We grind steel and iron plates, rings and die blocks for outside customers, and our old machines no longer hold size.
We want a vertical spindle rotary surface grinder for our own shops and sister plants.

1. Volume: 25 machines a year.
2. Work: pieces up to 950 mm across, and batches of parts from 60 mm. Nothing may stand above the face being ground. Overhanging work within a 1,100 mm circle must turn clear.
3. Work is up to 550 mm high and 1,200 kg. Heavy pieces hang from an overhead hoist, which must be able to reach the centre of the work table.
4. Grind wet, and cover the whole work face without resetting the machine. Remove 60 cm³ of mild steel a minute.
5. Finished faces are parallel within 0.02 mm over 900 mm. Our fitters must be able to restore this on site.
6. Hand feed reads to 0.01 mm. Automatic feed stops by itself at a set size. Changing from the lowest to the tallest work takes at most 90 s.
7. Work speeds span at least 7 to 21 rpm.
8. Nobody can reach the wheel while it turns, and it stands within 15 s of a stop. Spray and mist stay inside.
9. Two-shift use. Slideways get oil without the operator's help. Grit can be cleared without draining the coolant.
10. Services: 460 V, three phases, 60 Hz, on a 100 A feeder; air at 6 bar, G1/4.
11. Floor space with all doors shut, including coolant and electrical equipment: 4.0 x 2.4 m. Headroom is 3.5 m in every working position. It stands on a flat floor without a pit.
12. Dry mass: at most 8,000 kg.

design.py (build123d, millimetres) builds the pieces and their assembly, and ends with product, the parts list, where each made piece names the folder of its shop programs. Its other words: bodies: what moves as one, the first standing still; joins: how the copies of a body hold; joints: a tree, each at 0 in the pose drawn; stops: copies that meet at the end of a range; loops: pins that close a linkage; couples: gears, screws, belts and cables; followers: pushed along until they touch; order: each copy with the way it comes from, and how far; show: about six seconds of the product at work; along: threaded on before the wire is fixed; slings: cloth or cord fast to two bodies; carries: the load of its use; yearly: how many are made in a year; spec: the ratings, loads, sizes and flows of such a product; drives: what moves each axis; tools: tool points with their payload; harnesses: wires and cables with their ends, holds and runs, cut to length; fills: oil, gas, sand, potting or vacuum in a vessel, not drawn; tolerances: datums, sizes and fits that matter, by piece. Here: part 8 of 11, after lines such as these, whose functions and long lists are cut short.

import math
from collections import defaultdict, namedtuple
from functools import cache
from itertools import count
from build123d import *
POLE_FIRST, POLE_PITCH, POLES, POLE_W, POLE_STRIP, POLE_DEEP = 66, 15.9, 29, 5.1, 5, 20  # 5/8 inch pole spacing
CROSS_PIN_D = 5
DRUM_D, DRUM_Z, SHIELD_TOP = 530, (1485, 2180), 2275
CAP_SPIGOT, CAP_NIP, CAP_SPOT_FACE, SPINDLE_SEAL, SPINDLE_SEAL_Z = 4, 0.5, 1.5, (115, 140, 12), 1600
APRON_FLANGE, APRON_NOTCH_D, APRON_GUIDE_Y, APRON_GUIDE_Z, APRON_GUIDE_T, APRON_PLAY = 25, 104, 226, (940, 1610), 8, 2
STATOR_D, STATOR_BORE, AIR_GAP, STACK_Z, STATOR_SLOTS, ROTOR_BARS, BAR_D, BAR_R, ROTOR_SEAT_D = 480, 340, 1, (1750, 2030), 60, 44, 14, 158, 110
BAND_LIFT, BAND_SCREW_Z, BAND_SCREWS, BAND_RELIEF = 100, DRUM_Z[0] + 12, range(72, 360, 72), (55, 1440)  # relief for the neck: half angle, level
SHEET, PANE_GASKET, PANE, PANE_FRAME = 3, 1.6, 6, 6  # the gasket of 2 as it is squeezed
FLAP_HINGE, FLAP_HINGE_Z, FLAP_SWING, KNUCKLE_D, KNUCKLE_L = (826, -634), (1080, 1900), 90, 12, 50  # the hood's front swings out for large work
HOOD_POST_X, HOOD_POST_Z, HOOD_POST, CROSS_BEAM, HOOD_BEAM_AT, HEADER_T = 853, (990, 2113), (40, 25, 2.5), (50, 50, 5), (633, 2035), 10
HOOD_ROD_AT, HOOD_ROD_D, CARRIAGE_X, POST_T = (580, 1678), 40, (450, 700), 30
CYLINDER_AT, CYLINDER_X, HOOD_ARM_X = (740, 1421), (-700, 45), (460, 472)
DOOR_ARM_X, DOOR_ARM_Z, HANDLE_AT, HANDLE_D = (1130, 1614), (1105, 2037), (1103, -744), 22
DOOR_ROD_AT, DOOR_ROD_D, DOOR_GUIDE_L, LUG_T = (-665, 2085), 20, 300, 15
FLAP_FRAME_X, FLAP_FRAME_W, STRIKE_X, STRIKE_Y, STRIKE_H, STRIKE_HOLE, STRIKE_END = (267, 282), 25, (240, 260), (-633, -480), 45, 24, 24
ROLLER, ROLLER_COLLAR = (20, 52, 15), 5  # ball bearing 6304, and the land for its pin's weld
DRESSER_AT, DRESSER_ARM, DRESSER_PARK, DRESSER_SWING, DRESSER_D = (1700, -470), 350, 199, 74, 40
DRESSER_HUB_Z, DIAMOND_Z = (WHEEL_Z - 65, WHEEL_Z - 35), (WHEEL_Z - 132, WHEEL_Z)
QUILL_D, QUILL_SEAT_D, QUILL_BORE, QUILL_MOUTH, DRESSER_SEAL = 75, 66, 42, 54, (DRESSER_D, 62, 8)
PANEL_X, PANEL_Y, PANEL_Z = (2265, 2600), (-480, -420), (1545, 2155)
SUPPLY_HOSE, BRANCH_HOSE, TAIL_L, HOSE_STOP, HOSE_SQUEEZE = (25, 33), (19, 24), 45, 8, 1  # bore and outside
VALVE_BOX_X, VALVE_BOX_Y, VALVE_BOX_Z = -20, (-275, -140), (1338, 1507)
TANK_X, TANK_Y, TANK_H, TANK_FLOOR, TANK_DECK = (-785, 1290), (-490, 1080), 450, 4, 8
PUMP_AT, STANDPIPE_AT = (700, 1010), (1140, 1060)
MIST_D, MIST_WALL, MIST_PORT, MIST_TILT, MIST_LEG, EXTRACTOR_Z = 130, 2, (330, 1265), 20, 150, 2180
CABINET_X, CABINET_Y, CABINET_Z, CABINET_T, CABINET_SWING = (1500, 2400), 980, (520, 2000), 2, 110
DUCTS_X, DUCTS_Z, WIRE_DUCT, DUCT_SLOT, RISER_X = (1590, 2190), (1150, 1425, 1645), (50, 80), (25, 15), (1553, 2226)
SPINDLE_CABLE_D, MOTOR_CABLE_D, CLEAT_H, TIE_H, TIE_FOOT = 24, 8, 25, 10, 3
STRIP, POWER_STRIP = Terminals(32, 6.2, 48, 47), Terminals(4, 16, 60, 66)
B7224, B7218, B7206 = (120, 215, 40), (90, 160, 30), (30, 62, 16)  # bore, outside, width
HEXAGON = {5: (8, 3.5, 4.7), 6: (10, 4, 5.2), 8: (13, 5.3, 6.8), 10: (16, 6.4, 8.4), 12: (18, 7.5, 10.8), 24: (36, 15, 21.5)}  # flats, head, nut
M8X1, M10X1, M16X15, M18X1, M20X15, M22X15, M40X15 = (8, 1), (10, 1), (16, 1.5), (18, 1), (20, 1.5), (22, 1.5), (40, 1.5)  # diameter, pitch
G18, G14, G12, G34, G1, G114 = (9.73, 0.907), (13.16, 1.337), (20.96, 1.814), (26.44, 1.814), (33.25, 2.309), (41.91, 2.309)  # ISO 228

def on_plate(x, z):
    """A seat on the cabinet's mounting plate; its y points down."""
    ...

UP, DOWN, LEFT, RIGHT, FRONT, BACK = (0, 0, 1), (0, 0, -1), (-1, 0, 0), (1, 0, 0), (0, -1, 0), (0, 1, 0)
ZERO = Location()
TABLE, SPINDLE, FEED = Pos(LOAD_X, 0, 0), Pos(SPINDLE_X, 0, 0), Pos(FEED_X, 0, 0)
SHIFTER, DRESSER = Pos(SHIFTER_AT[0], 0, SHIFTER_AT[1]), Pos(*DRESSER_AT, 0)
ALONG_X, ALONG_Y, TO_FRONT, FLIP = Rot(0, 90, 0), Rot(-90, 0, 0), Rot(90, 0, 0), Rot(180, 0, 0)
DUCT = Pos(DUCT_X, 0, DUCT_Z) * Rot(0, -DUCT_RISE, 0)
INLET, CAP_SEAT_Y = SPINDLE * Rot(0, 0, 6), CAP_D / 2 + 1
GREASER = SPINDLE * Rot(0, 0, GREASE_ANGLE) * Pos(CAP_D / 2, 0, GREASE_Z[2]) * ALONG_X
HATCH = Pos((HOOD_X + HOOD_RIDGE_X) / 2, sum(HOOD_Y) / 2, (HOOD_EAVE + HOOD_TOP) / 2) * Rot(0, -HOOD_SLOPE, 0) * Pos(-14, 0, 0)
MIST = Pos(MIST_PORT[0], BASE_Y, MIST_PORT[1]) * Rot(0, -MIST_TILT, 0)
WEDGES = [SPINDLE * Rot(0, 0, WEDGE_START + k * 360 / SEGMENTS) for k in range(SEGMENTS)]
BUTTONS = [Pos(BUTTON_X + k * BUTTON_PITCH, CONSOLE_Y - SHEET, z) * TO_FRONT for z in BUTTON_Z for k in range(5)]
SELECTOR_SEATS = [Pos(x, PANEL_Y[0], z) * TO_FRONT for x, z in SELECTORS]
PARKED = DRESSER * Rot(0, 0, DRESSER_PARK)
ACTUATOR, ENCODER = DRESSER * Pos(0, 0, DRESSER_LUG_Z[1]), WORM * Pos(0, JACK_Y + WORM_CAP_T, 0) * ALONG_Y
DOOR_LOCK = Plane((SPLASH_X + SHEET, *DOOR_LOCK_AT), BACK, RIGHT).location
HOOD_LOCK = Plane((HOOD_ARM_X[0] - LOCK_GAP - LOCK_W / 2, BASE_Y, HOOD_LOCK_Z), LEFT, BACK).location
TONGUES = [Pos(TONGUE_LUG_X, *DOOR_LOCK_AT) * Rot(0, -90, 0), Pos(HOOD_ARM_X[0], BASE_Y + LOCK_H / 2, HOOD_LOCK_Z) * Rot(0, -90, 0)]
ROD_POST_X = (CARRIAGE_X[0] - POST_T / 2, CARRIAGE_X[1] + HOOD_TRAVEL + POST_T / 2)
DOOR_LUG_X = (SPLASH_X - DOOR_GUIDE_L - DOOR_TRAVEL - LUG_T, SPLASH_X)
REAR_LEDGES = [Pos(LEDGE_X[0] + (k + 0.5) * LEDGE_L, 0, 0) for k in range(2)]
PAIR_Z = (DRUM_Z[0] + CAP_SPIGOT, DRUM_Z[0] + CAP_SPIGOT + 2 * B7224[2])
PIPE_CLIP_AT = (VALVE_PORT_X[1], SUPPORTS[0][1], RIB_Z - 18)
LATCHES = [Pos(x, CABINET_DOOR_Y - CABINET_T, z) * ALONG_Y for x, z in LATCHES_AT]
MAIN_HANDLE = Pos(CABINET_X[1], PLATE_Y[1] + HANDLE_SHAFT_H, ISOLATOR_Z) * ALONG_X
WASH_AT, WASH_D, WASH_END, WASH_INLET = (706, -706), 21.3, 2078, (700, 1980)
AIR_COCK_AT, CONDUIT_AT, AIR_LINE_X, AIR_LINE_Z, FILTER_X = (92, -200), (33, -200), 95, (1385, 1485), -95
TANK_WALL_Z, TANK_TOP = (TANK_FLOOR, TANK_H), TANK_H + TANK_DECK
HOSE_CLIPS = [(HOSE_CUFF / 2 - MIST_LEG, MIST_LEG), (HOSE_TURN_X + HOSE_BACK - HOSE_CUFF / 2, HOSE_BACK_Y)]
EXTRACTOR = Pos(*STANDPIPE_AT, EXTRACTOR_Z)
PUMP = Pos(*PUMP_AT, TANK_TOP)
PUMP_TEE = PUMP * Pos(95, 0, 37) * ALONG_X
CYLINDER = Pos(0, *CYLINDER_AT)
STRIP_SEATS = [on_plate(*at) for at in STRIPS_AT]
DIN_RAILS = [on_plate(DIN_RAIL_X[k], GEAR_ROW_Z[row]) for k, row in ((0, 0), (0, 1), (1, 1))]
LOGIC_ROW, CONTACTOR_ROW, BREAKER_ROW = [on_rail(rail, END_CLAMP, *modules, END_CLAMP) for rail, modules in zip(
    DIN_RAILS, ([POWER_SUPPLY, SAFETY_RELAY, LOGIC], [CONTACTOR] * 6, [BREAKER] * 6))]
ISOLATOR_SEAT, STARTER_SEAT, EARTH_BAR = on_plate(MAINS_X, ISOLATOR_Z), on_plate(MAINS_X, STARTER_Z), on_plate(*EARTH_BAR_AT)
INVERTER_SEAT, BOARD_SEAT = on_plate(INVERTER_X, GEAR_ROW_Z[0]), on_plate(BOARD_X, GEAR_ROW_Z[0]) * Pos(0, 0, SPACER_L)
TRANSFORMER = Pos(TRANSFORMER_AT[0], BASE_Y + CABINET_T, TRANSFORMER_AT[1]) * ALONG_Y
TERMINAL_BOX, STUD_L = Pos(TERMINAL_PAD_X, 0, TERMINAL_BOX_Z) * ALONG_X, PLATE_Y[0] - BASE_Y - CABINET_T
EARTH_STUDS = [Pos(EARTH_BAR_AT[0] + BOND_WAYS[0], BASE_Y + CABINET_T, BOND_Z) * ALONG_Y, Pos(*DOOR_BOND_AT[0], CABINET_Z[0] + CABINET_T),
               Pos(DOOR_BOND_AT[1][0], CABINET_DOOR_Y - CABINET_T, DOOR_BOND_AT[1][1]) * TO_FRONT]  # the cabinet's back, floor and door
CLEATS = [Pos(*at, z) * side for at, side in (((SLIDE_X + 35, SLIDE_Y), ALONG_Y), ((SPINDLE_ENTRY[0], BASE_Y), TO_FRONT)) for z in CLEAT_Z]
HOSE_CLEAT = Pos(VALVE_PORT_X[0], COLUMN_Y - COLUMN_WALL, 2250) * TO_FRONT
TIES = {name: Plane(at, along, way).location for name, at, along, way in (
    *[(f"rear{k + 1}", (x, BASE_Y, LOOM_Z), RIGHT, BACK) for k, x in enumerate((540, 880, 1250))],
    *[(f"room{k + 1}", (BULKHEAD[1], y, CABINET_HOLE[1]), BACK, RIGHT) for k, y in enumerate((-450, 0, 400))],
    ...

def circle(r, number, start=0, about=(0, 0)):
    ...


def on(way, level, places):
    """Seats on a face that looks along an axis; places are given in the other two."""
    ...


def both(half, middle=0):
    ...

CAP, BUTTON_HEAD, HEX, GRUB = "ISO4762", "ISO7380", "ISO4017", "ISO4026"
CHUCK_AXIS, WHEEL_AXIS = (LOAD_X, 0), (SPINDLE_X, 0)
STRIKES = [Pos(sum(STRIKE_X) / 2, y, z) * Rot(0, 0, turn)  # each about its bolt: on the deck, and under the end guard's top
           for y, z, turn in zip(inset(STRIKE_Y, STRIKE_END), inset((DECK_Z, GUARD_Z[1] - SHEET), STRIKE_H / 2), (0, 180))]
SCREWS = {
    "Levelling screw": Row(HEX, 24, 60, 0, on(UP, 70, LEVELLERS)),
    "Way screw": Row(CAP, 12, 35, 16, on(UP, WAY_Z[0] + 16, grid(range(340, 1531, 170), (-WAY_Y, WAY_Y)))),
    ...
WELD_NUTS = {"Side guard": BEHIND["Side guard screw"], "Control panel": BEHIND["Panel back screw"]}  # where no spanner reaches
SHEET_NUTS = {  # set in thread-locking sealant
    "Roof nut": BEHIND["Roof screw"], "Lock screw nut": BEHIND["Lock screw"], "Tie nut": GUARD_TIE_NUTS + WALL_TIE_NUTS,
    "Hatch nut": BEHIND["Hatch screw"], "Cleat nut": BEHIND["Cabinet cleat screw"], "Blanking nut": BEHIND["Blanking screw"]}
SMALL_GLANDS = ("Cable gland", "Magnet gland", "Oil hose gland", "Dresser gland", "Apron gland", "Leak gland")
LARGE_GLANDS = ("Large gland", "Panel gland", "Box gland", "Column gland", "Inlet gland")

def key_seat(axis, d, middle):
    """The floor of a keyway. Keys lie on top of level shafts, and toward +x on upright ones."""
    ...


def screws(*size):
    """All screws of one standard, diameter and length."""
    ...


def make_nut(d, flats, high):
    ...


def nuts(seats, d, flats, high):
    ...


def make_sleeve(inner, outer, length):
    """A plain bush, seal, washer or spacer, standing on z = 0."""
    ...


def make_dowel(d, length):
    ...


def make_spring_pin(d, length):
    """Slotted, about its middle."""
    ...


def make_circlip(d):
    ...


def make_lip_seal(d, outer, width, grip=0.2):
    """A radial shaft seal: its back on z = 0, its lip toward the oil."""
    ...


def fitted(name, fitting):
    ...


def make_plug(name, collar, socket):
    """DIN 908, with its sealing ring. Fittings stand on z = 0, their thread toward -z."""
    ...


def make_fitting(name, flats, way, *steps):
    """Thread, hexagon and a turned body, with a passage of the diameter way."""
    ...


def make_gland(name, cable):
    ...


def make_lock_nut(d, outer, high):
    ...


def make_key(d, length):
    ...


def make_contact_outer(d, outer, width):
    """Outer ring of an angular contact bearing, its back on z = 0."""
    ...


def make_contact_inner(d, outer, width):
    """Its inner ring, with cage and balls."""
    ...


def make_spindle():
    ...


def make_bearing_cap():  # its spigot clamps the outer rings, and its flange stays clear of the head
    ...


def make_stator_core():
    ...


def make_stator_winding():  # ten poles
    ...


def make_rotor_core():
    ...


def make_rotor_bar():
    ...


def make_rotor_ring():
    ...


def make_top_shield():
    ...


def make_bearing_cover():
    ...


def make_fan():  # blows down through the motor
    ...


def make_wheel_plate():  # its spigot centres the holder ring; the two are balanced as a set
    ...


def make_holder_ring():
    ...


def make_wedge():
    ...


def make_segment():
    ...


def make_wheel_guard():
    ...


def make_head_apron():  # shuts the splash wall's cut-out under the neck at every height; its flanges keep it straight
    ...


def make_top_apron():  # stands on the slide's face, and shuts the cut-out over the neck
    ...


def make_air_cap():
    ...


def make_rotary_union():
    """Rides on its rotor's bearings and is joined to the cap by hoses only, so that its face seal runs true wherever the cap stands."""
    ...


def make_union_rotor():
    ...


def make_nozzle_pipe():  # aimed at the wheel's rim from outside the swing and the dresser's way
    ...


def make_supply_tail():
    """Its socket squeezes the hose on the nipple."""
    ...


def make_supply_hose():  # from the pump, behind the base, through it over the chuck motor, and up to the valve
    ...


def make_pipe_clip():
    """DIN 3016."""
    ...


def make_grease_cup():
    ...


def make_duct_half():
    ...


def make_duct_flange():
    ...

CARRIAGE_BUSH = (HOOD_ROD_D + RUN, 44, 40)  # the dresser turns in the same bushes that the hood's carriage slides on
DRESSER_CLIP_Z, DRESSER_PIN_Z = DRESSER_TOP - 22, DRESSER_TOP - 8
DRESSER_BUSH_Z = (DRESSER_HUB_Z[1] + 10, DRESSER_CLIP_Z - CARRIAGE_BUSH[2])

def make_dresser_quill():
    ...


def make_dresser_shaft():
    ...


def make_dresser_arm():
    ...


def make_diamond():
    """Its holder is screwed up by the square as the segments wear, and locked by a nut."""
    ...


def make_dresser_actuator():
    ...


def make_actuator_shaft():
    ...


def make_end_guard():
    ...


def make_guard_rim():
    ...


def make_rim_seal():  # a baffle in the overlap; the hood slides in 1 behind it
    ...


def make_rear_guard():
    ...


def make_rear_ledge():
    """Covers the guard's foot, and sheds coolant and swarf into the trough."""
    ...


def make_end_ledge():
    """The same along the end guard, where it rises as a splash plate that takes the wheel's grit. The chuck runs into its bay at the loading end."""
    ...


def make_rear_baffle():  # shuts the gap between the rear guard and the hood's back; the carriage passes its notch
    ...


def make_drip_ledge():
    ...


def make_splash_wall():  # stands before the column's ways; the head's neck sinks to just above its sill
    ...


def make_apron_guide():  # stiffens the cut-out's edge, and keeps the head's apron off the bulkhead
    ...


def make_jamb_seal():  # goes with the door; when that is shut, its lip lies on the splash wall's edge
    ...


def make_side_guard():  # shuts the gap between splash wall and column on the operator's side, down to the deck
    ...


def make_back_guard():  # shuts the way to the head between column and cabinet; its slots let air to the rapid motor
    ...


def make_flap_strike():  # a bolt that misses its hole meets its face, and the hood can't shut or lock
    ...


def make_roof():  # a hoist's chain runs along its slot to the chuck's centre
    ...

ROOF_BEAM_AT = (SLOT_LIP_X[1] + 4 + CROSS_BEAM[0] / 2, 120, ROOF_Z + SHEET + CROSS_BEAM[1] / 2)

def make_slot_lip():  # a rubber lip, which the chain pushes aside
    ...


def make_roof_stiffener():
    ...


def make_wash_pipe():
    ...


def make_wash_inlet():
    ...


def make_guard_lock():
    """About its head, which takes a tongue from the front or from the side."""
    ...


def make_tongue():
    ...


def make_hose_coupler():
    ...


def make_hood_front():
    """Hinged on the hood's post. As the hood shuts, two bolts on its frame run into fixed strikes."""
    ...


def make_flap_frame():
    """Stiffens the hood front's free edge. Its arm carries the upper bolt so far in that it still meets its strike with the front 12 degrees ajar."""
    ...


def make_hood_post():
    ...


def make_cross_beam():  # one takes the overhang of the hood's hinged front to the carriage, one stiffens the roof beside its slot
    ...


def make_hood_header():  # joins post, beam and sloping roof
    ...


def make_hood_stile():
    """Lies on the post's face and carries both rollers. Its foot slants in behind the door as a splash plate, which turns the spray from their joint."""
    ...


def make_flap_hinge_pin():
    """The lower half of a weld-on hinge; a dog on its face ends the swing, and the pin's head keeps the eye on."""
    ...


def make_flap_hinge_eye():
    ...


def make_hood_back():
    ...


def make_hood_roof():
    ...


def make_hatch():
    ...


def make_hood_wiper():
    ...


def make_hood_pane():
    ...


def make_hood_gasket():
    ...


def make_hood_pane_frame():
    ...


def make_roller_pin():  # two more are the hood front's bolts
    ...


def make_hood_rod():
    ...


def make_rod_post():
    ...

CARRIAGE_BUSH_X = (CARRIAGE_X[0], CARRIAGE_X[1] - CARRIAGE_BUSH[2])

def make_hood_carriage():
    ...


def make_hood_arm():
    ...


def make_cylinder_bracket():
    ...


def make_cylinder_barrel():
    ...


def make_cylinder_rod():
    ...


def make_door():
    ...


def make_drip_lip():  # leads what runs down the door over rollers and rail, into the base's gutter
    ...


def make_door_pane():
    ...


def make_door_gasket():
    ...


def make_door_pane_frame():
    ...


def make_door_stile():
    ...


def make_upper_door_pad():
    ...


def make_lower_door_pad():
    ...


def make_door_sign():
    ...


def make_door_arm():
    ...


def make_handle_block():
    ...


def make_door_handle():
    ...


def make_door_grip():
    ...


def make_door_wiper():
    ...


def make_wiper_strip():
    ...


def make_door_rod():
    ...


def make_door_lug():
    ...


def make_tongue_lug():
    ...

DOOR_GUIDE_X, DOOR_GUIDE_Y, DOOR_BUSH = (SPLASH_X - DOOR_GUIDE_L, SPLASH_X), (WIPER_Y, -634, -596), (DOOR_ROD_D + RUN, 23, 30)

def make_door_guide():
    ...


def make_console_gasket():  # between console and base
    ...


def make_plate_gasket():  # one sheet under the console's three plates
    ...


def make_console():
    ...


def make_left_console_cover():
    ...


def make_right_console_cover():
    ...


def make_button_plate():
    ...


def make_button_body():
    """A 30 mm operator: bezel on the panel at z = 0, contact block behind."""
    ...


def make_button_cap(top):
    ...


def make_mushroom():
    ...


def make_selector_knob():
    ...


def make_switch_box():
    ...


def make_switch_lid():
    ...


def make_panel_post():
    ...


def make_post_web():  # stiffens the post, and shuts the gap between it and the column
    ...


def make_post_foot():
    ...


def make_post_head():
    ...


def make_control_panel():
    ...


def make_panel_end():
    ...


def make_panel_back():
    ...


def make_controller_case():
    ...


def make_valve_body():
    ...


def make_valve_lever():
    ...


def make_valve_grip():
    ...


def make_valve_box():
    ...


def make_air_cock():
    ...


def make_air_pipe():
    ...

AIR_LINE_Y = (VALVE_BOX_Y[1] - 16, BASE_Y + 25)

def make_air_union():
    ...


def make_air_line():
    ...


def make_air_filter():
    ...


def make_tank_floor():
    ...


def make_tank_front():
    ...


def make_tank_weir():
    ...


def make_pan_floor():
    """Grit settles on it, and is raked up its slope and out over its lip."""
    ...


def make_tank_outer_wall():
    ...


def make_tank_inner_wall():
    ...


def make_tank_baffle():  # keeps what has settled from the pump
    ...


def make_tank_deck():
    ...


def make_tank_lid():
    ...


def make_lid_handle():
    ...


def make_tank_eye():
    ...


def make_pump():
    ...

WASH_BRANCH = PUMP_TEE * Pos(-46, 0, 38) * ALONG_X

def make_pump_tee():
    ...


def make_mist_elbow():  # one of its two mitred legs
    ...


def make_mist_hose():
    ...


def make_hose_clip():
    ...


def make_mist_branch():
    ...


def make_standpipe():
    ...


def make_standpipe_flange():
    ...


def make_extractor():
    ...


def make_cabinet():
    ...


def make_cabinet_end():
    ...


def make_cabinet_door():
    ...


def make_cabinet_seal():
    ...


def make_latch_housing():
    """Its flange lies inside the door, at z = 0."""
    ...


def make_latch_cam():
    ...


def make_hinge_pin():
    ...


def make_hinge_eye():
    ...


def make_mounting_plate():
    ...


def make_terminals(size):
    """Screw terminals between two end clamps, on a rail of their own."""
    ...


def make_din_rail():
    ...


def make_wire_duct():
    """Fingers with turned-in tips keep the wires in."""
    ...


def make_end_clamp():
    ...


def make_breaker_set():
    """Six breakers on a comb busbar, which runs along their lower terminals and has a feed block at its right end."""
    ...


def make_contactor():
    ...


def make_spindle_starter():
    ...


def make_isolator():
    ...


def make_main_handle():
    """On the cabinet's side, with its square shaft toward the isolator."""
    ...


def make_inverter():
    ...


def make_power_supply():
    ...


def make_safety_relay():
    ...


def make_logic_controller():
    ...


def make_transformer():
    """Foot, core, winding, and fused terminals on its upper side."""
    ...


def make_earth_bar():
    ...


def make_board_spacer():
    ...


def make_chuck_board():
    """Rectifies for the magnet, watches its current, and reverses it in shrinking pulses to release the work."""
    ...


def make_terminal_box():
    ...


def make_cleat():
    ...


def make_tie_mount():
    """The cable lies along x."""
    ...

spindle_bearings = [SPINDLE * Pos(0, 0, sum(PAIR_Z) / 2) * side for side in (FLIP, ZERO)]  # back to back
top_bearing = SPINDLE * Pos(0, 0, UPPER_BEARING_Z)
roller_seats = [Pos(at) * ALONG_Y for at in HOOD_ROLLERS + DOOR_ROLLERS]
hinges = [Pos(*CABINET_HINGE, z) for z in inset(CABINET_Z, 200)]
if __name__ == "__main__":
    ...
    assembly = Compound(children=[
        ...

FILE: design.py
        SPINDLE * Pos(0, DRUM_D / 2 - 5, sum(STACK_Z) / 2) * TO_FRONT * make_dowel(8, 30),  # Dowel pin 8x30-5
        SPINDLE * make_spindle(),  # Spindle-1
        SPINDLE * make_bearing_cap(),  # Bearing cap-1
        SPINDLE * make_stator_core(),  # Stator core-1
        SPINDLE * make_stator_winding(),  # Stator winding-1
        SPINDLE * make_rotor_core(),  # Rotor core-1
        *[at * make_contact_outer(*B7224) for at in spindle_bearings],  # Spindle bearing outer
        *[at * make_contact_inner(*B7224) for at in spindle_bearings],  # Spindle bearing inner
        SPINDLE * Pos(0, 0, PAIR_Z[1]) * make_lock_nut(120, 155, 24),  # Spindle nut-1
        SPINDLE * Pos(0, 0, SPINDLE_SEAL_Z) * make_lip_seal(*SPINDLE_SEAL),  # Shaft seal 115-2
        SPINDLE * make_union_rotor(),  # Union rotor-1
        SPINDLE * key_seat("Z", ROTOR_SEAT_D, sum(STACK_Z) / 2) * make_key(ROTOR_SEAT_D, 200),  # Rotor key-1
        *[Pos(*at, 0) * make_rotor_bar() for at in circle(BAR_R, ROTOR_BARS, 0, WHEEL_AXIS)],  # Rotor bar
        *[SPINDLE * Pos(0, 0, z) * make_rotor_ring() for z in (STACK_Z[0] - 20, STACK_Z[1])],  # Rotor ring
        SPINDLE * Pos(0, 0, STACK_Z[1]) * make_lock_nut(105, 140, 22),  # Rotor nut-1
        top_bearing * Pos(0, 0, -4) * make_sleeve(142, 159, 4),  # Preload spring-1
        top_bearing * make_contact_outer(*B7218),  # Top bearing outer-1
        top_bearing * make_contact_inner(*B7218),  # Top bearing inner-1
        top_bearing * Pos(0, 0, B7218[2]) * make_lock_nut(90, 120, 20),  # Top nut-1
        SPINDLE * make_top_shield(),  # Top shield-1
        SPINDLE * make_bearing_cover(),  # Bearing cover-1
        SPINDLE * make_fan(),  # Fan-1
        SPINDLE * make_wheel_plate(),  # Wheel plate-1
        SPINDLE * make_holder_ring(),  # Holder ring-1
        SPINDLE * Pos(0, 0, BAND_LIFT) * make_wheel_guard(),  # Wheel guard-1
        ZERO * make_head_apron(),  # Head apron-1
        ZERO * make_top_apron(),  # Top apron-1
        SPINDLE * make_air_cap(),  # Air cap-1
        INLET * make_rotary_union(),  # Rotary union-1
        ZERO * make_nozzle_pipe(),  # Nozzle pipe-1
        *fitted("Supply tail", make_supply_tail()),  # Supply tail
        ZERO * make_supply_hose(),  # Supply hose-1
        Pos(PIPE_CLIP_AT) * make_pipe_clip(),  # Pipe clip-1
        *fitted("Branch tail", make_fitting("Branch tail", 30, 15, (BRANCH_HOSE[0], TAIL_L))),  # Branch tail
        GREASER * make_grease_cup(),  # Grease cup-1
        *[at * make_wedge() for at in WEDGES],  # Wedge
        *[at * make_segment() for at in WEDGES],  # Segment
        *[DUCT * side * make_duct_half() for side in (ZERO, FLIP)],  # Duct half
        DUCT * make_duct_flange(),  # Duct flange-1
        DRESSER * make_dresser_quill(),  # Dresser quill-1
        ACTUATOR * make_dresser_actuator(),  # Dresser actuator-1
        PARKED * make_actuator_shaft(),  # Actuator shaft-1
        *[DRESSER * Pos(0, 0, z) * make_sleeve(*CARRIAGE_BUSH) for z in DRESSER_BUSH_Z],  # Carriage bush
        DRESSER * Pos(0, 0, DRESSER_BUSH_Z[0] - DRESSER_SEAL[2]) * make_lip_seal(*DRESSER_SEAL),  # Shaft seal-2
        PARKED * Pos(0, 0, DRESSER_PIN_Z) * ALONG_Y * make_spring_pin(CROSS_PIN_D, 40),  # Spring pin 5x40-3
        PARKED * Pos(0, 0, DRESSER_CLIP_Z) * make_circlip(DRESSER_D),  # Circlip 40-3
        PARKED * Pos(0, 0, sum(DRESSER_HUB_Z) / 2) * ALONG_Y * make_spring_pin(8, 70),  # Spring pin 8x70-2
        PARKED * make_dresser_shaft(),  # Dresser shaft-1
        PARKED * make_dresser_arm(),  # Dresser arm-1
        PARKED * Pos(DRESSER_ARM, 0, DRESSER_HUB_Z[0]) * FLIP * make_nut(22, 32, 10),  # Nut M22-1
        PARKED * Pos(DRESSER_ARM, 0, 0) * make_diamond(),  # Diamond-1
        ZERO * make_end_guard(),  # End guard-1
        ZERO * make_guard_rim(),  # Guard rim-1
        ZERO * make_rim_seal(),  # Rim seal-1
        ZERO * make_rear_guard(),  # Rear guard-1
        ZERO * make_rear_baffle(),  # Rear baffle-1
        ZERO * make_drip_ledge(),  # Drip ledge-1
        ZERO * make_splash_wall(),  # Splash wall-1
        ZERO * make_side_guard(),  # Side guard-1
        ZERO * make_back_guard(),  # Back guard-1
        *[Pos(0, y, 0) * make_apron_guide() for y in both(APRON_GUIDE_Y)],  # Apron guide
        ZERO * make_jamb_seal(),  # Jamb seal-1
        *[at * make_rear_ledge() for at in REAR_LEDGES],  # Rear ledge
        ZERO * make_end_ledge(),  # End ledge-1
        *[at * make_flap_strike() for at in STRIKES],  # Flap strike
        ZERO * make_roof(),  # Roof-1
        ZERO * make_roof_stiffener(),  # Roof stiffener-1
        Pos(ROOF_BEAM_AT) * make_cross_beam(),  # Cross beam-1
        ZERO * make_slot_lip(),  # Slot lip-1
        ZERO * make_wash_pipe(),  # Wash pipe-1
        Pos(*WASH_AT, WASH_END) * make_hose_coupler(),  # Hose coupler-1
        Pos(WASH_AT[0], *WASH_INLET) * make_wash_inlet(),  # Wash inlet-1
        *[at * make_guard_lock() for at in (DOOR_LOCK, HOOD_LOCK)],  # Guard lock
        *[at * make_tongue() for at in TONGUES],  # Tongue
        ZERO * make_hood_front(),  # Hood front-1
        ZERO * make_hood_post(),  # Hood post-1
        ZERO * make_hood_stile(),  # Hood stile-1
        ZERO * make_hood_header(),  # Hood header-1
        Pos(HOOD_BEAM_AT[0], 0, HOOD_BEAM_AT[1]) * make_cross_beam(),  # Cross beam-2
        *[Pos(*FLAP_HINGE, z) * make_flap_hinge_pin() for z in FLAP_HINGE_Z],  # Flap hinge pin
        *[Pos(*FLAP_HINGE, z) * make_flap_hinge_eye() for z in FLAP_HINGE_Z],  # Flap hinge eye
        ZERO * make_hood_back(),  # Hood back-1
        ZERO * make_hood_roof(),  # Hood roof-1
        ZERO * make_hood_wiper(),  # Hood wiper-1
        ZERO * make_hood_pane(),  # Hood pane-1
        ZERO * make_hood_gasket(),  # Hood gasket-1
        ZERO * make_flap_frame(),  # Flap frame-1
        ZERO * make_hood_pane_frame(),  # Hood pane frame-1
        ZERO * make_hood_rod(),  # Hood rod-1
        ZERO * make_hood_carriage(),  # Hood carriage-1
        ZERO * make_hood_arm(),  # Hood arm-1
        ZERO * make_cylinder_bracket(),  # Cylinder bracket-1
        HATCH * make_hatch(),  # Hatch-1
        *[Pos(x, 0, 0) * make_rod_post() for x in ROD_POST_X],  # Rod post
        *[Pos(x, *HOOD_ROD_AT) * ALONG_X * make_sleeve(*CARRIAGE_BUSH) for x in CARRIAGE_BUSH_X],  # Carriage bush
        CYLINDER * make_cylinder_barrel(),  # Cylinder barrel-1
        CYLINDER * make_cylinder_rod(),  # Cylinder rod-1
        CYLINDER * Pos(CYLINDER_X[1] + 6, 0, 0) * ALONG_X * make_nut(22, 32, 10),  # Nut M22-2
        CYLINDER * Pos(HOOD_ARM_X[1], 0, 0) * ALONG_X * make_nut(10, 16, 5),  # Rod nut-1
        *fitted("Cylinder fitting", make_fitting("Cylinder fitting", 14, 5, (13.5, 20))),  # Cylinder fitting
        *[at * make_roller_pin() for at in roller_seats],  # Roller pin
        *[seat * make_roller_pin() for seat in on(LEFT, FLAP_FRAME_X[0], [tuple(at.position)[1:] for at in STRIKES])],  # Roller pin
        *[at * Pos(0, 0, ROLLER_COLLAR) * make_sleeve(*ROLLER) for at in roller_seats],  # Roller
        *[at * Pos(0, 0, ROLLER_COLLAR + ROLLER[2]) * make_circlip(ROLLER[0]) for at in roller_seats],  # Circlip 20
        ZERO * make_door(),  # Door-1
        ZERO * make_door_pane(),  # Door pane-1
        ZERO * make_door_gasket(),  # Door gasket-1
        ZERO * make_drip_lip(),  # Drip lip-1
        ZERO * make_door_pane_frame(),  # Door pane frame-1
        ZERO * make_door_stile(),  # Door stile-1
        ZERO * make_upper_door_pad(),  # Upper door pad-1
        ZERO * make_lower_door_pad(),  # Lower door pad-1
        ZERO * make_door_sign(),  # Door sign-1
        ZERO * make_door_handle(),  # Door handle-1
        ZERO * make_door_grip(),  # Door grip-1
        ZERO * make_door_wiper(),  # Door wiper-1
        ZERO * make_wiper_strip(),  # Wiper strip-1
        ZERO * make_door_rod(),  # Door rod-1
        ZERO * make_door_guide(),  # Door guide-1
        ZERO * make_tongue_lug(),  # Tongue lug-1
        *[Pos(x, *DOOR_ROD_AT) * ALONG_X * make_sleeve(*DOOR_BUSH) for x in (DOOR_GUIDE_X[0], DOOR_GUIDE_X[1] - DOOR_BUSH[2])],  # Door bush
        *[Pos(0, 0, z) * make_door_arm() for z in DOOR_ARM_Z],  # Door arm
        *[Pos(0, 0, z) * make_handle_block() for z in DOOR_ARM_Z],  # Handle block
        *[Pos(x, 0, 0) * make_door_lug() for x in DOOR_LUG_X],  # Door lug
        ZERO * make_console(),  # Console-1
        ZERO * make_console_gasket(),  # Console gasket-1
        ZERO * make_plate_gasket(),  # Plate gasket-1
        ZERO * make_left_console_cover(),  # Left console cover-1
        ZERO * make_right_console_cover(),  # Right console cover-1
        ZERO * make_button_plate(),  # Button plate-1
        *[at * make_button_body() for at in BUTTONS + SELECTOR_SEATS],  # Button body
        *[at * Pos(0, 0, -SHEET - 6) * make_nut(30, 36, 6) for at in BUTTONS + SELECTOR_SEATS],  # Button nut
        *[at * make_button_cap(13) for at in BUTTONS[:5] + BUTTONS[6:7]],  # Black button
        *[at * make_button_cap(24) for at in BUTTONS[7:9]],  # Red button
        BUTTONS[5] * make_mushroom(),  # Emergency stop-1
        BUTTONS[9] * make_mushroom(),  # Head raise button-1
        *[at * make_selector_knob() for at in SELECTOR_SEATS],  # Selector knob
        ZERO * make_switch_box(),  # Switch box-1
        ZERO * make_switch_lid(),  # Switch lid-1
        ZERO * make_panel_post(),  # Panel post-1
        ZERO * make_post_web(),  # Post web-1
        ZERO * make_post_foot(),  # Post foot-1
        ZERO * make_post_head(),  # Post head-1
        ZERO * make_control_panel(),  # Control panel-1
        ZERO * make_panel_back(),  # Panel back-1
        ZERO * make_controller_case(),  # Controller case-1
        *[Pos(0, 0, z) * make_panel_end() for z in (PANEL_Z[0], PANEL_Z[1] - SHEET)],  # Panel end
        ZERO * make_valve_body(),  # Valve body-1
        ZERO * make_valve_lever(),  # Valve lever-1
        ZERO * make_valve_grip(),  # Valve grip-1
        ZERO * make_valve_box(),  # Valve box-1
        ZERO * make_air_pipe(),  # Air pipe-1
        ZERO * make_air_filter(),  # Air filter-1
        *fitted("Conduit fitting", make_fitting("Conduit fitting", 27, 6, (22, 9), (27, 30))),  # Conduit fitting
        Pos(*AIR_COCK_AT, VALVE_BOX_Z[0]) * make_air_cock(),  # Air cock-1

        *[Pos(AIR_LINE_X, 0, z) * make_air_line() for z in AIR_LINE_Z],  # Air line
        *[Pos(AIR_LINE_X, AIR_LINE_Y[1], z) * ALONG_Y * make_air_union() for z in AIR_LINE_Z],  # Air union
        ZERO * make_tank_floor(),  # Tank floor-1
        ZERO * make_tank_front(),  # Tank front-1
        ZERO * make_tank_weir(),  # Tank weir-1
        ZERO * make_tank_outer_wall(),  # Tank outer wall-1
        ZERO * make_tank_inner_wall(),  # Tank inner wall-1
        ZERO * make_tank_baffle(),  # Tank baffle-1
        ZERO * make_pan_floor(),  # Pan floor-1
        *fitted("Tank plug", FLIP * make_sleeve(G1[0], 42, 22)),  # Tank socket
        *fitted("Tank plug", make_plug("Tank plug", 39, 17)),  # Drain plug
        ZERO * make_tank_deck(),  # Tank deck-1
        ZERO * make_tank_lid(),  # Tank lid-1
        Pos(-700, 825, TANK_H + SHEET) * make_lid_handle(),  # Lid handle-1
        Pos(-213, TANK_Y[1] + 5, 495) * make_tank_eye(),  # Tank eye-1
        PUMP * make_pump(),  # Pump-1
        PUMP_TEE * make_pump_tee(),  # Pump tee-1
        WASH_BRANCH * make_wash_inlet(),  # Wash inlet-2
        *[MIST * leg.location * make_mist_elbow() for leg in (Plane((0, 0, 0), RIGHT, BACK), Plane((-MIST_LEG, MIST_LEG, 0), BACK, RIGHT))],  # Mist elbow
        MIST * make_mist_hose(),  # Mist hose-1
        *[MIST * Pos(x, y, 0) * make_hose_clip() for x, y in HOSE_CLIPS],  # Hose clip
        MIST * make_mist_branch(),  # Mist branch-1
        ZERO * make_standpipe(),  # Standpipe-1
        *[Pos(*STANDPIPE_AT, z) * make_standpipe_flange() for z in (TANK_TOP, EXTRACTOR_Z - 178)],  # Standpipe flange
        EXTRACTOR * make_extractor(),  # Extractor-1
        ZERO * make_cabinet(),  # Cabinet-1
        *[seat * Pos(0, 0, -5) * make_sleeve(13, 35, 5) for seat in SCREWS["Cabinet screw"].seats],  # Thick washer
        ZERO * make_cabinet_door(),  # Cabinet door-1
        *[Pos(0, 0, z) * make_cabinet_end() for z in (CABINET_Z[0], CABINET_Z[1] - CABINET_T)],  # Cabinet end
        *[at * make_hinge_pin() for at in hinges],  # Hinge pin
        *[at * make_hinge_eye() for at in hinges],  # Hinge eye
        *[seat * Pos(0, 0, -SHEET) * FLIP * make_sleeve(8, 30, STUD_L) for seat in SCREWS["Plate screw"].seats],  # Weld bush
        *[stud * make_sleeve(8, 30, STUD_L) for stud in EARTH_STUDS],  # Weld bush
        ZERO * make_mounting_plate(),  # Mounting plate-1
        *[at * make_terminals(STRIP) for at in STRIP_SEATS[:3]],  # Terminal strip
        STRIP_SEATS[3] * make_terminals(POWER_STRIP),  # Power strip-1
        *[at * make_din_rail() for at in DIN_RAILS],  # DIN rail
        *[on_plate(sum(DUCTS_X) / 2, z) * make_wire_duct() for z in DUCTS_Z],  # Wire duct
        *[row[k] * make_end_clamp() for row in (LOGIC_ROW, CONTACTOR_ROW, BREAKER_ROW) for k in (0, -1)],  # End clamp
        LOGIC_ROW[1] * make_power_supply(),  # Power supply-1
        LOGIC_ROW[2] * make_safety_relay(),  # Safety relay-1
        LOGIC_ROW[3] * make_logic_controller(),  # Logic controller-1
        *[at * make_contactor() for at in CONTACTOR_ROW[1:-1]],  # Contactor
        DIN_RAILS[2] * make_breaker_set(),  # Breaker set-1
        ISOLATOR_SEAT * make_isolator(),  # Isolator-1
        MAIN_HANDLE * make_main_handle(),  # Main handle-1
        STARTER_SEAT * make_spindle_starter(),  # Spindle starter-1
        INVERTER_SEAT * make_inverter(),  # Inverter-1
        TRANSFORMER * make_transformer(),  # Transformer-1
        EARTH_BAR * make_earth_bar(),  # Earth bar-1
        BOARD_SEAT * make_chuck_board(),  # Chuck board-1
        *fitted("Board spacer", make_board_spacer()),  # Board spacer
        ZERO * make_cabinet_seal(),  # Cabinet seal-1
        *[at * make_latch_housing() for at in LATCHES],  # Latch housing
        *[at * make_latch_cam() for at in LATCHES],  # Latch cam
        *[at * Pos(0, 0, CABINET_T) * make_nut(22, 32, 10) for at in LATCHES],  # Nut M22
        MAIN_HANDLE * Pos(0, 0, -CABINET_T - 10) * make_nut(22, 32, 10),  # Nut M22-5
        TERMINAL_BOX * make_terminal_box(),  # Terminal box-1
        *[at * make_cleat() for at in (*CLEATS, HOSE_CLEAT)],  # Cleat
        *[at * make_tie_mount() for at in TIES.values()],  # Tie mount
        *[copy for name in SMALL_GLANDS for copy in fitted(name, make_gland(name, MOTOR_CABLE_D))],  # Cable gland
        *[copy for name in LARGE_GLANDS for copy in fitted(name, make_gland(name, SPINDLE_CABLE_D))],  # Large gland
        *fitted("Cable gland", Pos(0, 0, -CABINET_T - 4) * make_nut(M16X15[0], 20, 4))[:2],  # Cable gland nut
        *fitted("Dresser gland", Pos(0, 0, -CABINET_T - 4) * make_nut(M16X15[0], 20, 4)),  # Cable gland nut
        *[copy for name in LARGE_GLANDS[:2] for copy in fitted(name, Pos(0, 0, -CABINET_T - 5) * make_nut(M40X15[0], 46, 5))],  # Large gland nut
        *screws(BUTTON_HEAD, 5, 10),  # Button screw M5x10
        *screws(BUTTON_HEAD, 6, 12),  # Button screw M6x12
        *screws(BUTTON_HEAD, 6, 16),  # Button screw M6x16
        *screws(CAP, 6, 35),  # Cap screw M6x35
        *screws(CAP, 8, 25),  # Cap screw M8x25
        *screws(CAP, 8, 45),  # Cap screw M8x45
        *screws(CAP, 8, 80),  # Cap screw M8x80
        *screws(CAP, 10, 35),  # Cap screw M10x35
        *screws(CAP, 10, 45),  # Cap screw M10x45
        *screws(CAP, 10, 60),  # Cap screw M10x60
        *screws(CAP, 12, 35),  # Cap screw M12x35
        *screws(CAP, 12, 170),  # Cap screw M12x170
        *screws(CAP, 16, 60),  # Cap screw M16x60
        *screws(CAP, 20, 50),  # Cap screw M20x50
        *screws(HEX, 6, 20),  # Hex screw M6x20
        *screws(HEX, 8, 16),  # Hex screw M8x16
        *screws(HEX, 24, 60),  # Hex screw M24x60
        *screws(HEX, 24, 150),  # Hex screw M24x150
        *screws(GRUB, 8, 10),  # Set screw M8x10
        *nuts(sum((WELD_NUTS | SHEET_NUTS).values(), []), 6, *HEXAGON[6][::2]),  # Nut M6
    ])


# ======== Product ========
GREY, DARK, LIGHT, WHITE = "#7b7d7b paint", "#55534f paint", "#8f908d paint", "#e9e5d8 paint"
IRON, WAY_IRON, MILD, SHEET_STEEL, C45, ALLOY = "cast iron", "cast iron GJL-300", "mild steel S235", "steel DC01", "steel C45", "alloy steel 42CrMo4"
POLE_RINGS = [f"Pole ring {k + 1}" for k in range(POLES)]
LAY_GEARS = ["Second pinion", "Twin pinion", "Input gear"]
MADE = [
    (WAY_IRON, "#6a6b69 paint", ["Base"]),
    (WAY_IRON, GREY, ["Column", "Head", "Saddle"]),
    (IRON, GREY, ["Gear case", "Gear case lid", "Gear cover", "Core cover", "Jack case", "Jack lid", "Feed box", "Feed cover", "Top shield", "Console"]),
    (IRON, "cast iron", ["Keeper", "Gib", "Chuck plate", "Bearing cap", "Door guide"]),
    ("aluminium A356", LIGHT, ["Air cap"]),
    ("aluminium 6061-T6", "aluminium", ["Brush cover", "Handwheel"]),
    ("galvanised steel DX51D", "galvanised steel", ["Mounting plate"]),
    (ALLOY, "ground steel", ["Flat way", "Vee way", "Spindle", "Splined shaft", "Worm shaft", "Feed screw"]),
    (ALLOY, "steel", ["Rack", "Rack pinion", "Ring gear", "Chuck pinion", "Motor pinion", "Slow gear", "Slow pinion"]),
    (ALLOY, "steel", ["Sliding gear", "Fourth gear", "Layshaft", *LAY_GEARS]),
    (C45, "steel", ["Levelling pad", "Table stop", "Cross shaft", "Chuck journal", "Shifter crank", "Shifter shaft", "Column adjuster", "Worm cap", "Bearing cover",
                    "Wheel plate", "Holder ring", "Wedge", "Dresser shaft", "Hood rod", "Door rod", "Gear lever", "Fork rod"]),
    (MILD, "zinc steel", ["Table dog", "Drain grating"]),
    (SHEET_STEEL, "steel", ["Worm shim", "Jack shim"]),
    (MILD, WHITE, ["Flap frame", "Drip lip"]),
    (MILD, DARK, ["Top apron", "Nozzle pipe"]),
    (MILD, GREY, ["Back guard", "Apron guide", "Flap strike"]),
    (MILD, LIGHT, ["Rear ledge", "End ledge"]),
    (MILD, GREY, ["Dresser quill", "Spline tube", "Spline tube flange", "Spline tube end"]),
    (C45, "blackened steel", ["Door rail", "Feed dial", "Handwheel cap"]),
    (MILD, "ground steel", ["Chuck body"]),
    (MILD, "steel", ["Roller pin"]),
    (MILD, GREY, ["End cover", "Gallery cover", "Column cover", "Lever hub", "Wheel guard", "Dresser arm", "End guard", "Guard rim", "Rear guard", "Drip ledge",
                  "Splash wall", "Side guard", "Rod post", "Cylinder bracket", "Mist elbow", "Mist branch", "Standpipe", "Standpipe flange", "Air line",
                  "Left console cover", "Right console cover", "Button plate", "Splash apron", "Head apron", "Rear baffle"]),
    (MILD, LIGHT, ["Duct half", "Duct flange", "Panel post", "Post web", "Post foot", "Post head", "Control panel", "Panel end", "Panel back"]),
    (SHEET_STEEL, LIGHT, ["Cabinet", "Cabinet end", "Cabinet door"]),
    (MILD, WHITE, ["Roof", "Roof stiffener", "Hood front", "Hood back", "Hood roof", "Hatch", "Hood pane frame", "Hood carriage", "Hood arm", "Door", "Door pane frame",
                   "Door stile", "Upper door pad", "Lower door pad", "Door arm", "Handle block", "Door handle", "Door grip", "Wiper strip", "Door lug", "Tongue lug",
                   "Cross beam", "Hood post", "Hood stile", "Hood header"]),
    (MILD, DARK, ["Tank floor", "Tank front", "Tank weir", "Tank outer wall", "Tank inner wall", "Tank deck", "Tank lid", "Lid handle",
                  "Tank eye", "Tank baffle", "Pan floor", "Wash pipe"]),
    ("bronze CuSn12", "bronze", ["Centre bush", "Slip ring", "Feed nut", "Worm wheel", "Shifter fork"]),
    ("brass C260", "brass", POLE_RINGS),
    ("copper winding", "copper", ["Stator winding", "Chuck winding"]),
    ("copper ETP", "copper", ["Rotor bar", "Rotor ring"]),
    ("copper", "copper", ["Air pipe"]),
    ("electrical steel M400-50A", "steel", ["Stator core", "Rotor core"]),
    ("phenolic laminate", "brown plastic", ["Slip ring sleeve"]),
    ("pressboard", "#8a7a5a plastic", ["Coil liner"]),
    ("PC", "#2a2c2e clear plastic", ["Hood pane", "Door pane"]),
    ("acrylic", "#1c4fae plastic", ["Door sign"]),
    ("aluminium 5052-H32", "aluminium", ["Rating plate", "Fan"]),
    ("rubber NBR", "black rubber", ["Rim seal", "Flat wiper", "Vee wiper", "Hood gasket", "Door gasket", "Jamb seal", "Console gasket", "Plate gasket"]),
    ("card", "#8a7a5a plastic", ["Gear case gasket"]),
    ("cast epoxy", "#3a2a1c plastic", ["Chuck potting"]),
    ("foam", "black rubber", ["Cabinet seal"]),
    ("FR4", "#1f6b3a plastic", ["Chuck board"]),
    ("rubber NBR", "#a9a498 rubber", ["Hood wiper", "Door wiper", "Slot lip"]),
]
MOULDED = ("PA6-GF30 V0", "light grey plastic")
NITRILE, FABRIC, SPRUNG = ("rubber NBR", "black rubber"), ("rubber coated fabric", "black rubber"), ("spring steel", "blackened steel")
BOUGHT = {  # each unit: its parts as (material, finish, grams)
    "IEC brake motor 80 B14, 0.55 kW, 1700 rpm, 460 V 60 Hz, spring-applied brake 3 N m fed from its terminals": {
        "Traverse motor": ("aluminium", GREY, 11000), "Traverse motor shaft": (C45, "steel", 480)},
    "IEC induction motor 90S B14, 1.5 kW, 1700 rpm, 460 V 60 Hz": {"Rapid motor": ("aluminium", GREY, 14000), "Rapid motor shaft": (C45, "steel", 940)},
    "IEC induction motor 100L B14, 3 kW, 1730 rpm, 460 V 60 Hz, oil-tight flange": {"Chuck motor": ("aluminium", GREY, 22000), "Chuck motor shaft": (C45, "steel", 1420)},
    "DC planetary gear motor 72 mm, 90 V, 60 W, 35 rpm, 10 N m, with tachometer": {"Slow motor": ("steel", "black paint", 2200), "Slow motor shaft": (C45, "steel", 200)},
    "worm gearbox 075, ratio 100, bore 28, motor 80 B14, 180 N m": {
        "Reducer case": ("aluminium", GREY, 5400), "Reducer output": (IRON, "steel", 2400), "Reducer worm": ("steel", "steel", 1200)},
    "bevel gearbox 140, ratio 2, hollow splined input 8x32x38, flanged output 40, 250 N m": {
        "Bevel case": (IRON, GREY, 15000), "Bevel output": ("steel", "steel", 3600), "Bevel sleeve": ("steel", "steel", 1300)},
    "electromagnetic tooth clutch 110, magnet half with two slip rings 140, bore 25, 24 V 25 W, 100 N m": {"Clutch rotor": ("steel", "steel", 2600)},
    "armature hub for tooth clutch 110, bushed bore 25, seat 40": {"Clutch hub": ("steel", "steel", 1400)},
    "safety handwheel coupling 45 x 48, bore 20 keyed, plain bearing, push to engage, spring return": {
        "Safety bush": ("steel", "blackened steel", 220), "Safety sleeve": ("steel", "blackened steel", 230)},
    "spring-applied disc brake 100, bore 28 keyed, 12 N m, released by 24 V 20 W": {
        "Feed brake": ("steel", "zinc steel", 1700), "Feed brake hub": ("steel", "steel", 280)},
    "jaw coupling 24, both bores 24 keyed": {"Coupling": ("aluminium", "aluminium", 450)},
    "angular contact bearing 7224, 120 x 215 x 40, 40 deg": {
        "Spindle bearing outer": ("bearing steel 100Cr6", "ground steel", 2700), "Spindle bearing inner": ("bearing steel 100Cr6", "ground steel", 3300)},
    "angular contact bearing 7218, 90 x 160 x 30, 40 deg": {
        "Top bearing outer": ("bearing steel 100Cr6", "ground steel", 1000), "Top bearing inner": ("bearing steel 100Cr6", "ground steel", 1250)},
    "angular contact bearing 7206, 30 x 62 x 16, 40 deg": {
        "Worm bearing outer": ("bearing steel 100Cr6", "ground steel", 90), "Worm bearing inner": ("bearing steel 100Cr6", "ground steel", 110)},
    "axial ball bearing 51216 with its cage on the shaft washer, 80 x 115 x 28": {
        "Thrust bearing washer": ("bearing steel 100Cr6", "ground steel", 330), "Thrust bearing race": ("bearing steel 100Cr6", "ground steel", 580)},
    "deep groove bearing 6208-2RS, 40 x 80 x 18": {
        "Gearbox bearing outer": ("bearing steel 100Cr6", "ground steel", 250), "Gearbox bearing inner": ("bearing steel 100Cr6", "ground steel", 120)},
    "deep groove bearing 6304-2RS as track roller, 20 x 52 x 15": {"Roller": ("bearing steel 100Cr6", "ground steel", 145)},
    "wave spring washer 21 x 36 (DIN 137 B), stock 1.6, 3.7 high or more when free": {"Friction washer 20": ("spring steel", "blackened steel", 9)},
    "polyurethane buffer 30 x 20, 90 Shore A, stud M8 x 10": {"Table buffer": ("rubber PU", "black rubber", 30)},
    "multiturn absolute encoder, hollow shaft 28 with clamping ring, 4096 turns of 4096 steps, SSI, 24 V": {
        "Feed encoder": ("aluminium", "black plastic", 330), "Encoder hub": ("stainless steel 304", "stainless steel", 150)},
    "electric part-turn actuator 24 V DC 15 W, 20 N m, 90 degrees in 9 s, self-locking, with limit switches, IP67": {
        "Dresser actuator": ("aluminium", GREY, 1400), "Actuator shaft": ("stainless steel 304", "stainless steel", 70)},
    "rotary union for coolant, ball bearings, silicon carbide face seal, rotor M35 x 1.5, tail for 19 mm hose, leak drain for 8 mm tube": {
        "Rotary union": ("brass", "brass", 950), "Union rotor": ("stainless steel 304", "stainless steel", 240)},
    "ISO2338 8x30": {"Dowel pin 8x30": ()},
    "ISO4035 M10x1.25": {"Rod nut": ()},
    "ORING 95x2": {"Bevel box seal": ()},
    "ORING 145x2": {"Face seal": ()},
    "ORING 1058x4": {"Chuck seal": ()},
    "rotary shaft seal 20 x 35 x 7 NBR": {"Shaft seal 20": (*NITRILE, 9)},
    "rotary shaft seal 30 x 38 x 6 NBR": {"Shaft seal 30": (*NITRILE, 6)},
    "rotary shaft seal 35 x 45 x 7 NBR": {"Cross shaft seal": (*NITRILE, 9)},
    "rotary shaft seal 40 x 62 x 8 NBR": {"Shaft seal": (*NITRILE, 25)},
    "rotary shaft seal 115 x 140 x 12 NBR": {"Shaft seal 115": (*NITRILE, 95)},
    "spring ball plunger M10 x 19 with thread lock, ball 6, stroke 2, 45 to 90 N": {
        "Detent plunger": ("steel", "blackened steel", 7), "Detent ball": ("bearing steel 100Cr6", "ground steel", 0.9)},
    "retaining ring DIN 471 for a shaft of 20": {"Circlip 20": (*SPRUNG, 1.3)},
    "retaining ring DIN 471 for a shaft of 40": {"Circlip 40": (*SPRUNG, 6)},
    "bore circlip DIN 472 80 x 2.5, groove 83.5 x 2.65": {"Neck circlip": (*SPRUNG, 24)},
    "slotted spring pin ISO 8752 5 x 40": {"Spring pin 5x40": (*SPRUNG, 3.7)},
    "slotted spring pin ISO 8752 8 x 70": {"Spring pin 8x70": (*SPRUNG, 16)},
    "large washer ISO 7093 8.4 x 24 x 2": {"Lever washer": ("steel", "zinc steel", 6)},
    "hardened washer DIN 6340 13 x 35 x 5": {"Thick washer": ("steel", "blackened steel", 32)},
    "bellows way cover 150 x 70, 24 folds, 102 to 534 long": {"Left way cover": (*FABRIC, 520), "Right way cover": (*FABRIC, 520)},
    "round bellows 54 x 92, 18 folds, 80 to 500 long": {"Spline boot": (*FABRIC, 560)},
    "timed lubrication pump 3 L, 15 bar, 0.1 L/min, 24 V 20 W, two outlets, float switch": {"Oil pump": ("PA6", "#d9d2b8 plastic", 3400)},
    "piston oil distributor, four outlets of 0.4 cm3 with unions for 4 mm tube": {"Oil distributor": ("brass", "brass", 380)},
    "piston oil distributor, six outlets of 0.4 cm3 with unions for 4 mm tube": {"Head oiler": ("brass", "brass", 420)},
    "compression elbow M8 x 1 for 4 mm tube": {"Oil elbow": ("brass", "brass", 22)},
    "screw plug DIN 908 G1 with sealing ring": {"Drain plug": ("steel", "zinc steel", 135)},
    "weld socket G1, half length": {"Tank socket": (MILD, DARK, 90)},
    "filler and breather plug G1/2": {"Gear oil filler": ("brass", "brass", 90)},
    "elbow oil gauge G1/2 with sight tube and filler cap": {"Pan oil gauge": ("brass", "brass", 260)},
    "stand oil gauge 46 x 188 with filler cap and drain, on a bulkhead stem G1/2 with union for 12 mm tube": {"Gear oil gauge": ("steel", GREY, 1100)},
    "straight compression union G1/2 for 12 mm tube": {"Gear oil union": ("brass", "brass", 75)},
    "inductive proximity switch M18 x 1, range 5 mm, 24 V PNP, M12 plug": {"Proximity switch": ("brass", "chrome", 70)},
    "sensor lock nut M18 x 1": {"Sensor nut": ("brass", "chrome", 8)},
    "tongue interlock switch with solenoid lock, 1300 N, 24 V, M12 plug": {"Guard lock": ("PA6-GF30", "#b3261e plastic", 450)},
    "weld-on detent hinge 12 x 100, captive pin, stops and holds at 0 and 90 deg with 3 N m": {
        "Flap hinge pin": ("steel", WHITE, 60), "Flap hinge eye": ("steel", WHITE, 60)},
    "straight tongue for a safety door switch": {"Tongue": ("stainless steel 304", "stainless steel", 25)},
    "brass cable gland M16 x 1.5, 5 to 9 mm": {"Cable gland": ("brass", "chrome", 30)},
    "round terminal box 50 x 48, IP67, stud M16 x 1.5, with screw terminals and M12 power socket, 2 + PE, 630 V 16 A": {"Magnet socket": ("aluminium", GREY, 130)},
    "twin cable clamp 6 and 7 mm": {"Cable clamp": ("PP", "black plastic", 12)},
    "push-in pneumatic fitting G1/8, 8 mm tube, straight, 10 bar": {"Cylinder fitting": ("brass", "chrome", 16)},
    "reducing union, 12 mm compression to 8 mm push-in": {"Air union": ("brass", "brass", 60)},
    "reducing tee G1 1/4 male, G1 female, branch G1/2 male": {"Pump tee": ("steel", "zinc steel", 750)},
    "hose tail G1/2 female for 10 mm hose": {"Wash inlet": ("brass", "brass", 70)},
    "sintered bronze bush 35 x 45 x 40": {"Cross shaft bush": ("sintered bronze", "bronze", 170)},
    "wrapped bush 20 x 23 x 30, PTFE lined": {"Door bush": ("steel", "bronze", 23)},
    "sintered bronze bush 25 x 32 x 30": {"Feed cover bush": ("sintered bronze", "bronze", 63)},
    "wrapped bush 40 x 44 x 40, PTFE lined": {"Carriage bush": ("steel", "bronze", 80)},
    "parallel key DIN6885 A 8 x 7 x 40": {"Key 8x40": (C45, "steel", 17)},
    "parallel key DIN6885 A 6 x 6 x 32": {"Key 6x32": (C45, "steel", 9)},
    "parallel key DIN6885 low 22 x 9 x 32": {"Worm wheel key": (C45, "steel", 42)},
    "parallel key DIN6885 A 28 x 16 x 200": {"Rotor key": (C45, "steel", 680)},
    "precision lock nut M35 x 1.5, 58 x 14, radial screws": {"Feed stop nut": (C45, "blackened steel", 140)},
    "slotted lock nut KM10, M50 x 1.5, 70 x 11": {"Adjuster nut": (C45, "blackened steel", 150)},
    "precision lock nut M120 x 2, 155 x 24, radial screws": {"Spindle nut": (C45, "blackened steel", 1350)},
    "precision lock nut M105 x 2, 140 x 22, radial screws": {"Rotor nut": (C45, "blackened steel", 1100)},
    "precision lock nut M90 x 2, 120 x 20, radial screws": {"Top nut": (C45, "blackened steel", 750)},
    "nested wave spring 142 x 159, 5 kN at 4 mm": {"Preload spring": ("spring steel", "blackened steel", 90)},
    "carbon brush 8 mm in sprung cartridge holder M16, 10 A, sealed IP67 with potted lead": {"Brush": ("brass", "black plastic", 50)},
    "grinding segment for a 559 mm holder, 125 high, vitrified alumina A30 H": {"Segment": ("ceramic", "#55504a plastic", 3600)},
    "screw-down grease cup 28, M10 x 1": {"Grease cup": ("steel", GREY, 50)},
    "diamond dresser, 2 carat, in a threaded holder M22 x 1.5 x 132": {"Diamond": ("steel", "steel", 350)},
    "round air cylinder 25 x 650, magnetic piston, 295 N at 6 bar": {
        "Cylinder barrel": ("stainless steel 304", "stainless steel", 900), "Cylinder rod": ("stainless steel 304", "chrome", 800)},
    "ISO4032 M6": {"Nut M6": ()},
    "thin nut M22 x 1.5, 32 x 10": {"Nut M22": ("steel", "zinc steel", 35)},
    "quick coupler G1/2 for the wash-down hose": {"Hose coupler": ("steel", "blackened steel", 300)},
    "30 mm oil-tight operator with a block of two contacts, 24 V": {
        "Button body": ("zinc", "chrome", 110), "Black button": ("PC", "black plastic", 8), "Red button": ("PC", "#b8564c plastic", 12),
        "Emergency stop": ("PC", "#d0262c plastic", 25), "Head raise button": ("PC", "#d9834f plastic", 25), "Selector knob": ("PC", "black plastic", 25)},
    "panel nut M30 x 1.5": {"Button nut": ("zinc", "zinc steel", 15)},
    "cast device box 104 x 117 x 56": {"Switch box": ("aluminium", GREY, 600)},
    "device box cover 104 x 117 with sealed rocker switch, sprung to centre off, 24 V": {"Switch lid": ("aluminium", LIGHT, 200)},
    "DC feed controller 90 V 2 A with display, in a sealed case": {
        "Controller case": ("aluminium", "#b4b5b1 paint", 2560)},
    "coolant plug valve, inlet G1, outlets G3/4 and 20 compression, with flow sight and lever": {
        "Valve body": ("brass", DARK, 8500), "Valve lever": ("stainless steel 304", "steel", 1400), "Valve grip": ("beech", "#a5702e paint", 60)},
    "solenoid valve 5/3 G1/4, centre exhausted, two coils 24 V 5 W, with throttles, in a sealed box": {"Valve box": ("steel", "#a3a5aa paint", 3200)},
    "air shut-off cock G1/4 with union for 12 mm tube": {"Air cock": ("brass", "brass", 380)},
    "air filter-regulator G1/4, 800 L/min, on a stud M16": {"Air filter": ("aluminium", "steel", 600)},
    "liquid-tight conduit fitting M20 x 1.5 with cable grip": {"Conduit fitting": ("zinc", "zinc steel", 60)},
    "brass cable gland M40 x 1.5, 19 to 28 mm": {"Large gland": ("brass", "chrome", 190)},
    "gland lock nut M16 x 1.5": {"Cable gland nut": ("brass", "chrome", 5)},
    "gland lock nut M40 x 1.5": {"Large gland nut": ("brass", "chrome", 24)},
    "weld bush 30 x 20, tapped M8": {"Weld bush": (MILD, "steel", 103)},
    "32 screw terminals 4 mm2, 1000 V 32 A, with earth terminals, on a rail": {"Terminal strip": ("PA6", "#9a9c9a plastic", 420)},
    "4 screw terminals 35 mm2, 1000 V 125 A, one for earth, on a rail": {"Power strip": ("PA6", "#9a9c9a plastic", 340)},
    "motor terminal box 170 x 130 x 108 with a board of six studs M8, 690 V 100 A": {"Terminal box": (IRON, GREY, 4200)},
    "cable cleat 24 mm, two screws": {"Cleat": ("PP", "black plastic", 55)},
    "screw-on cable tie mount, hole 6.6": {"Tie mount": ("PA6", "black plastic", 3)},
    "coolant immersion pump 200 L/min, 350 deep, 750 W, 460 V": {"Pump": (IRON, GREY, 17000)},
    "corrugated extraction hose 130 with push-on cuffs": {"Mist hose": ("rubber NBR", "#332c25 rubber", 1600)},
    "worm drive hose clip DIN 3017 120-140 x 12": {"Hose clip": ("steel", "blackened steel", 45)},
    "centrifugal mist extractor 800 m3/h, 0.55 kW, 460 V, with starter": {"Extractor": ("steel", "#94948a paint", 32000)},
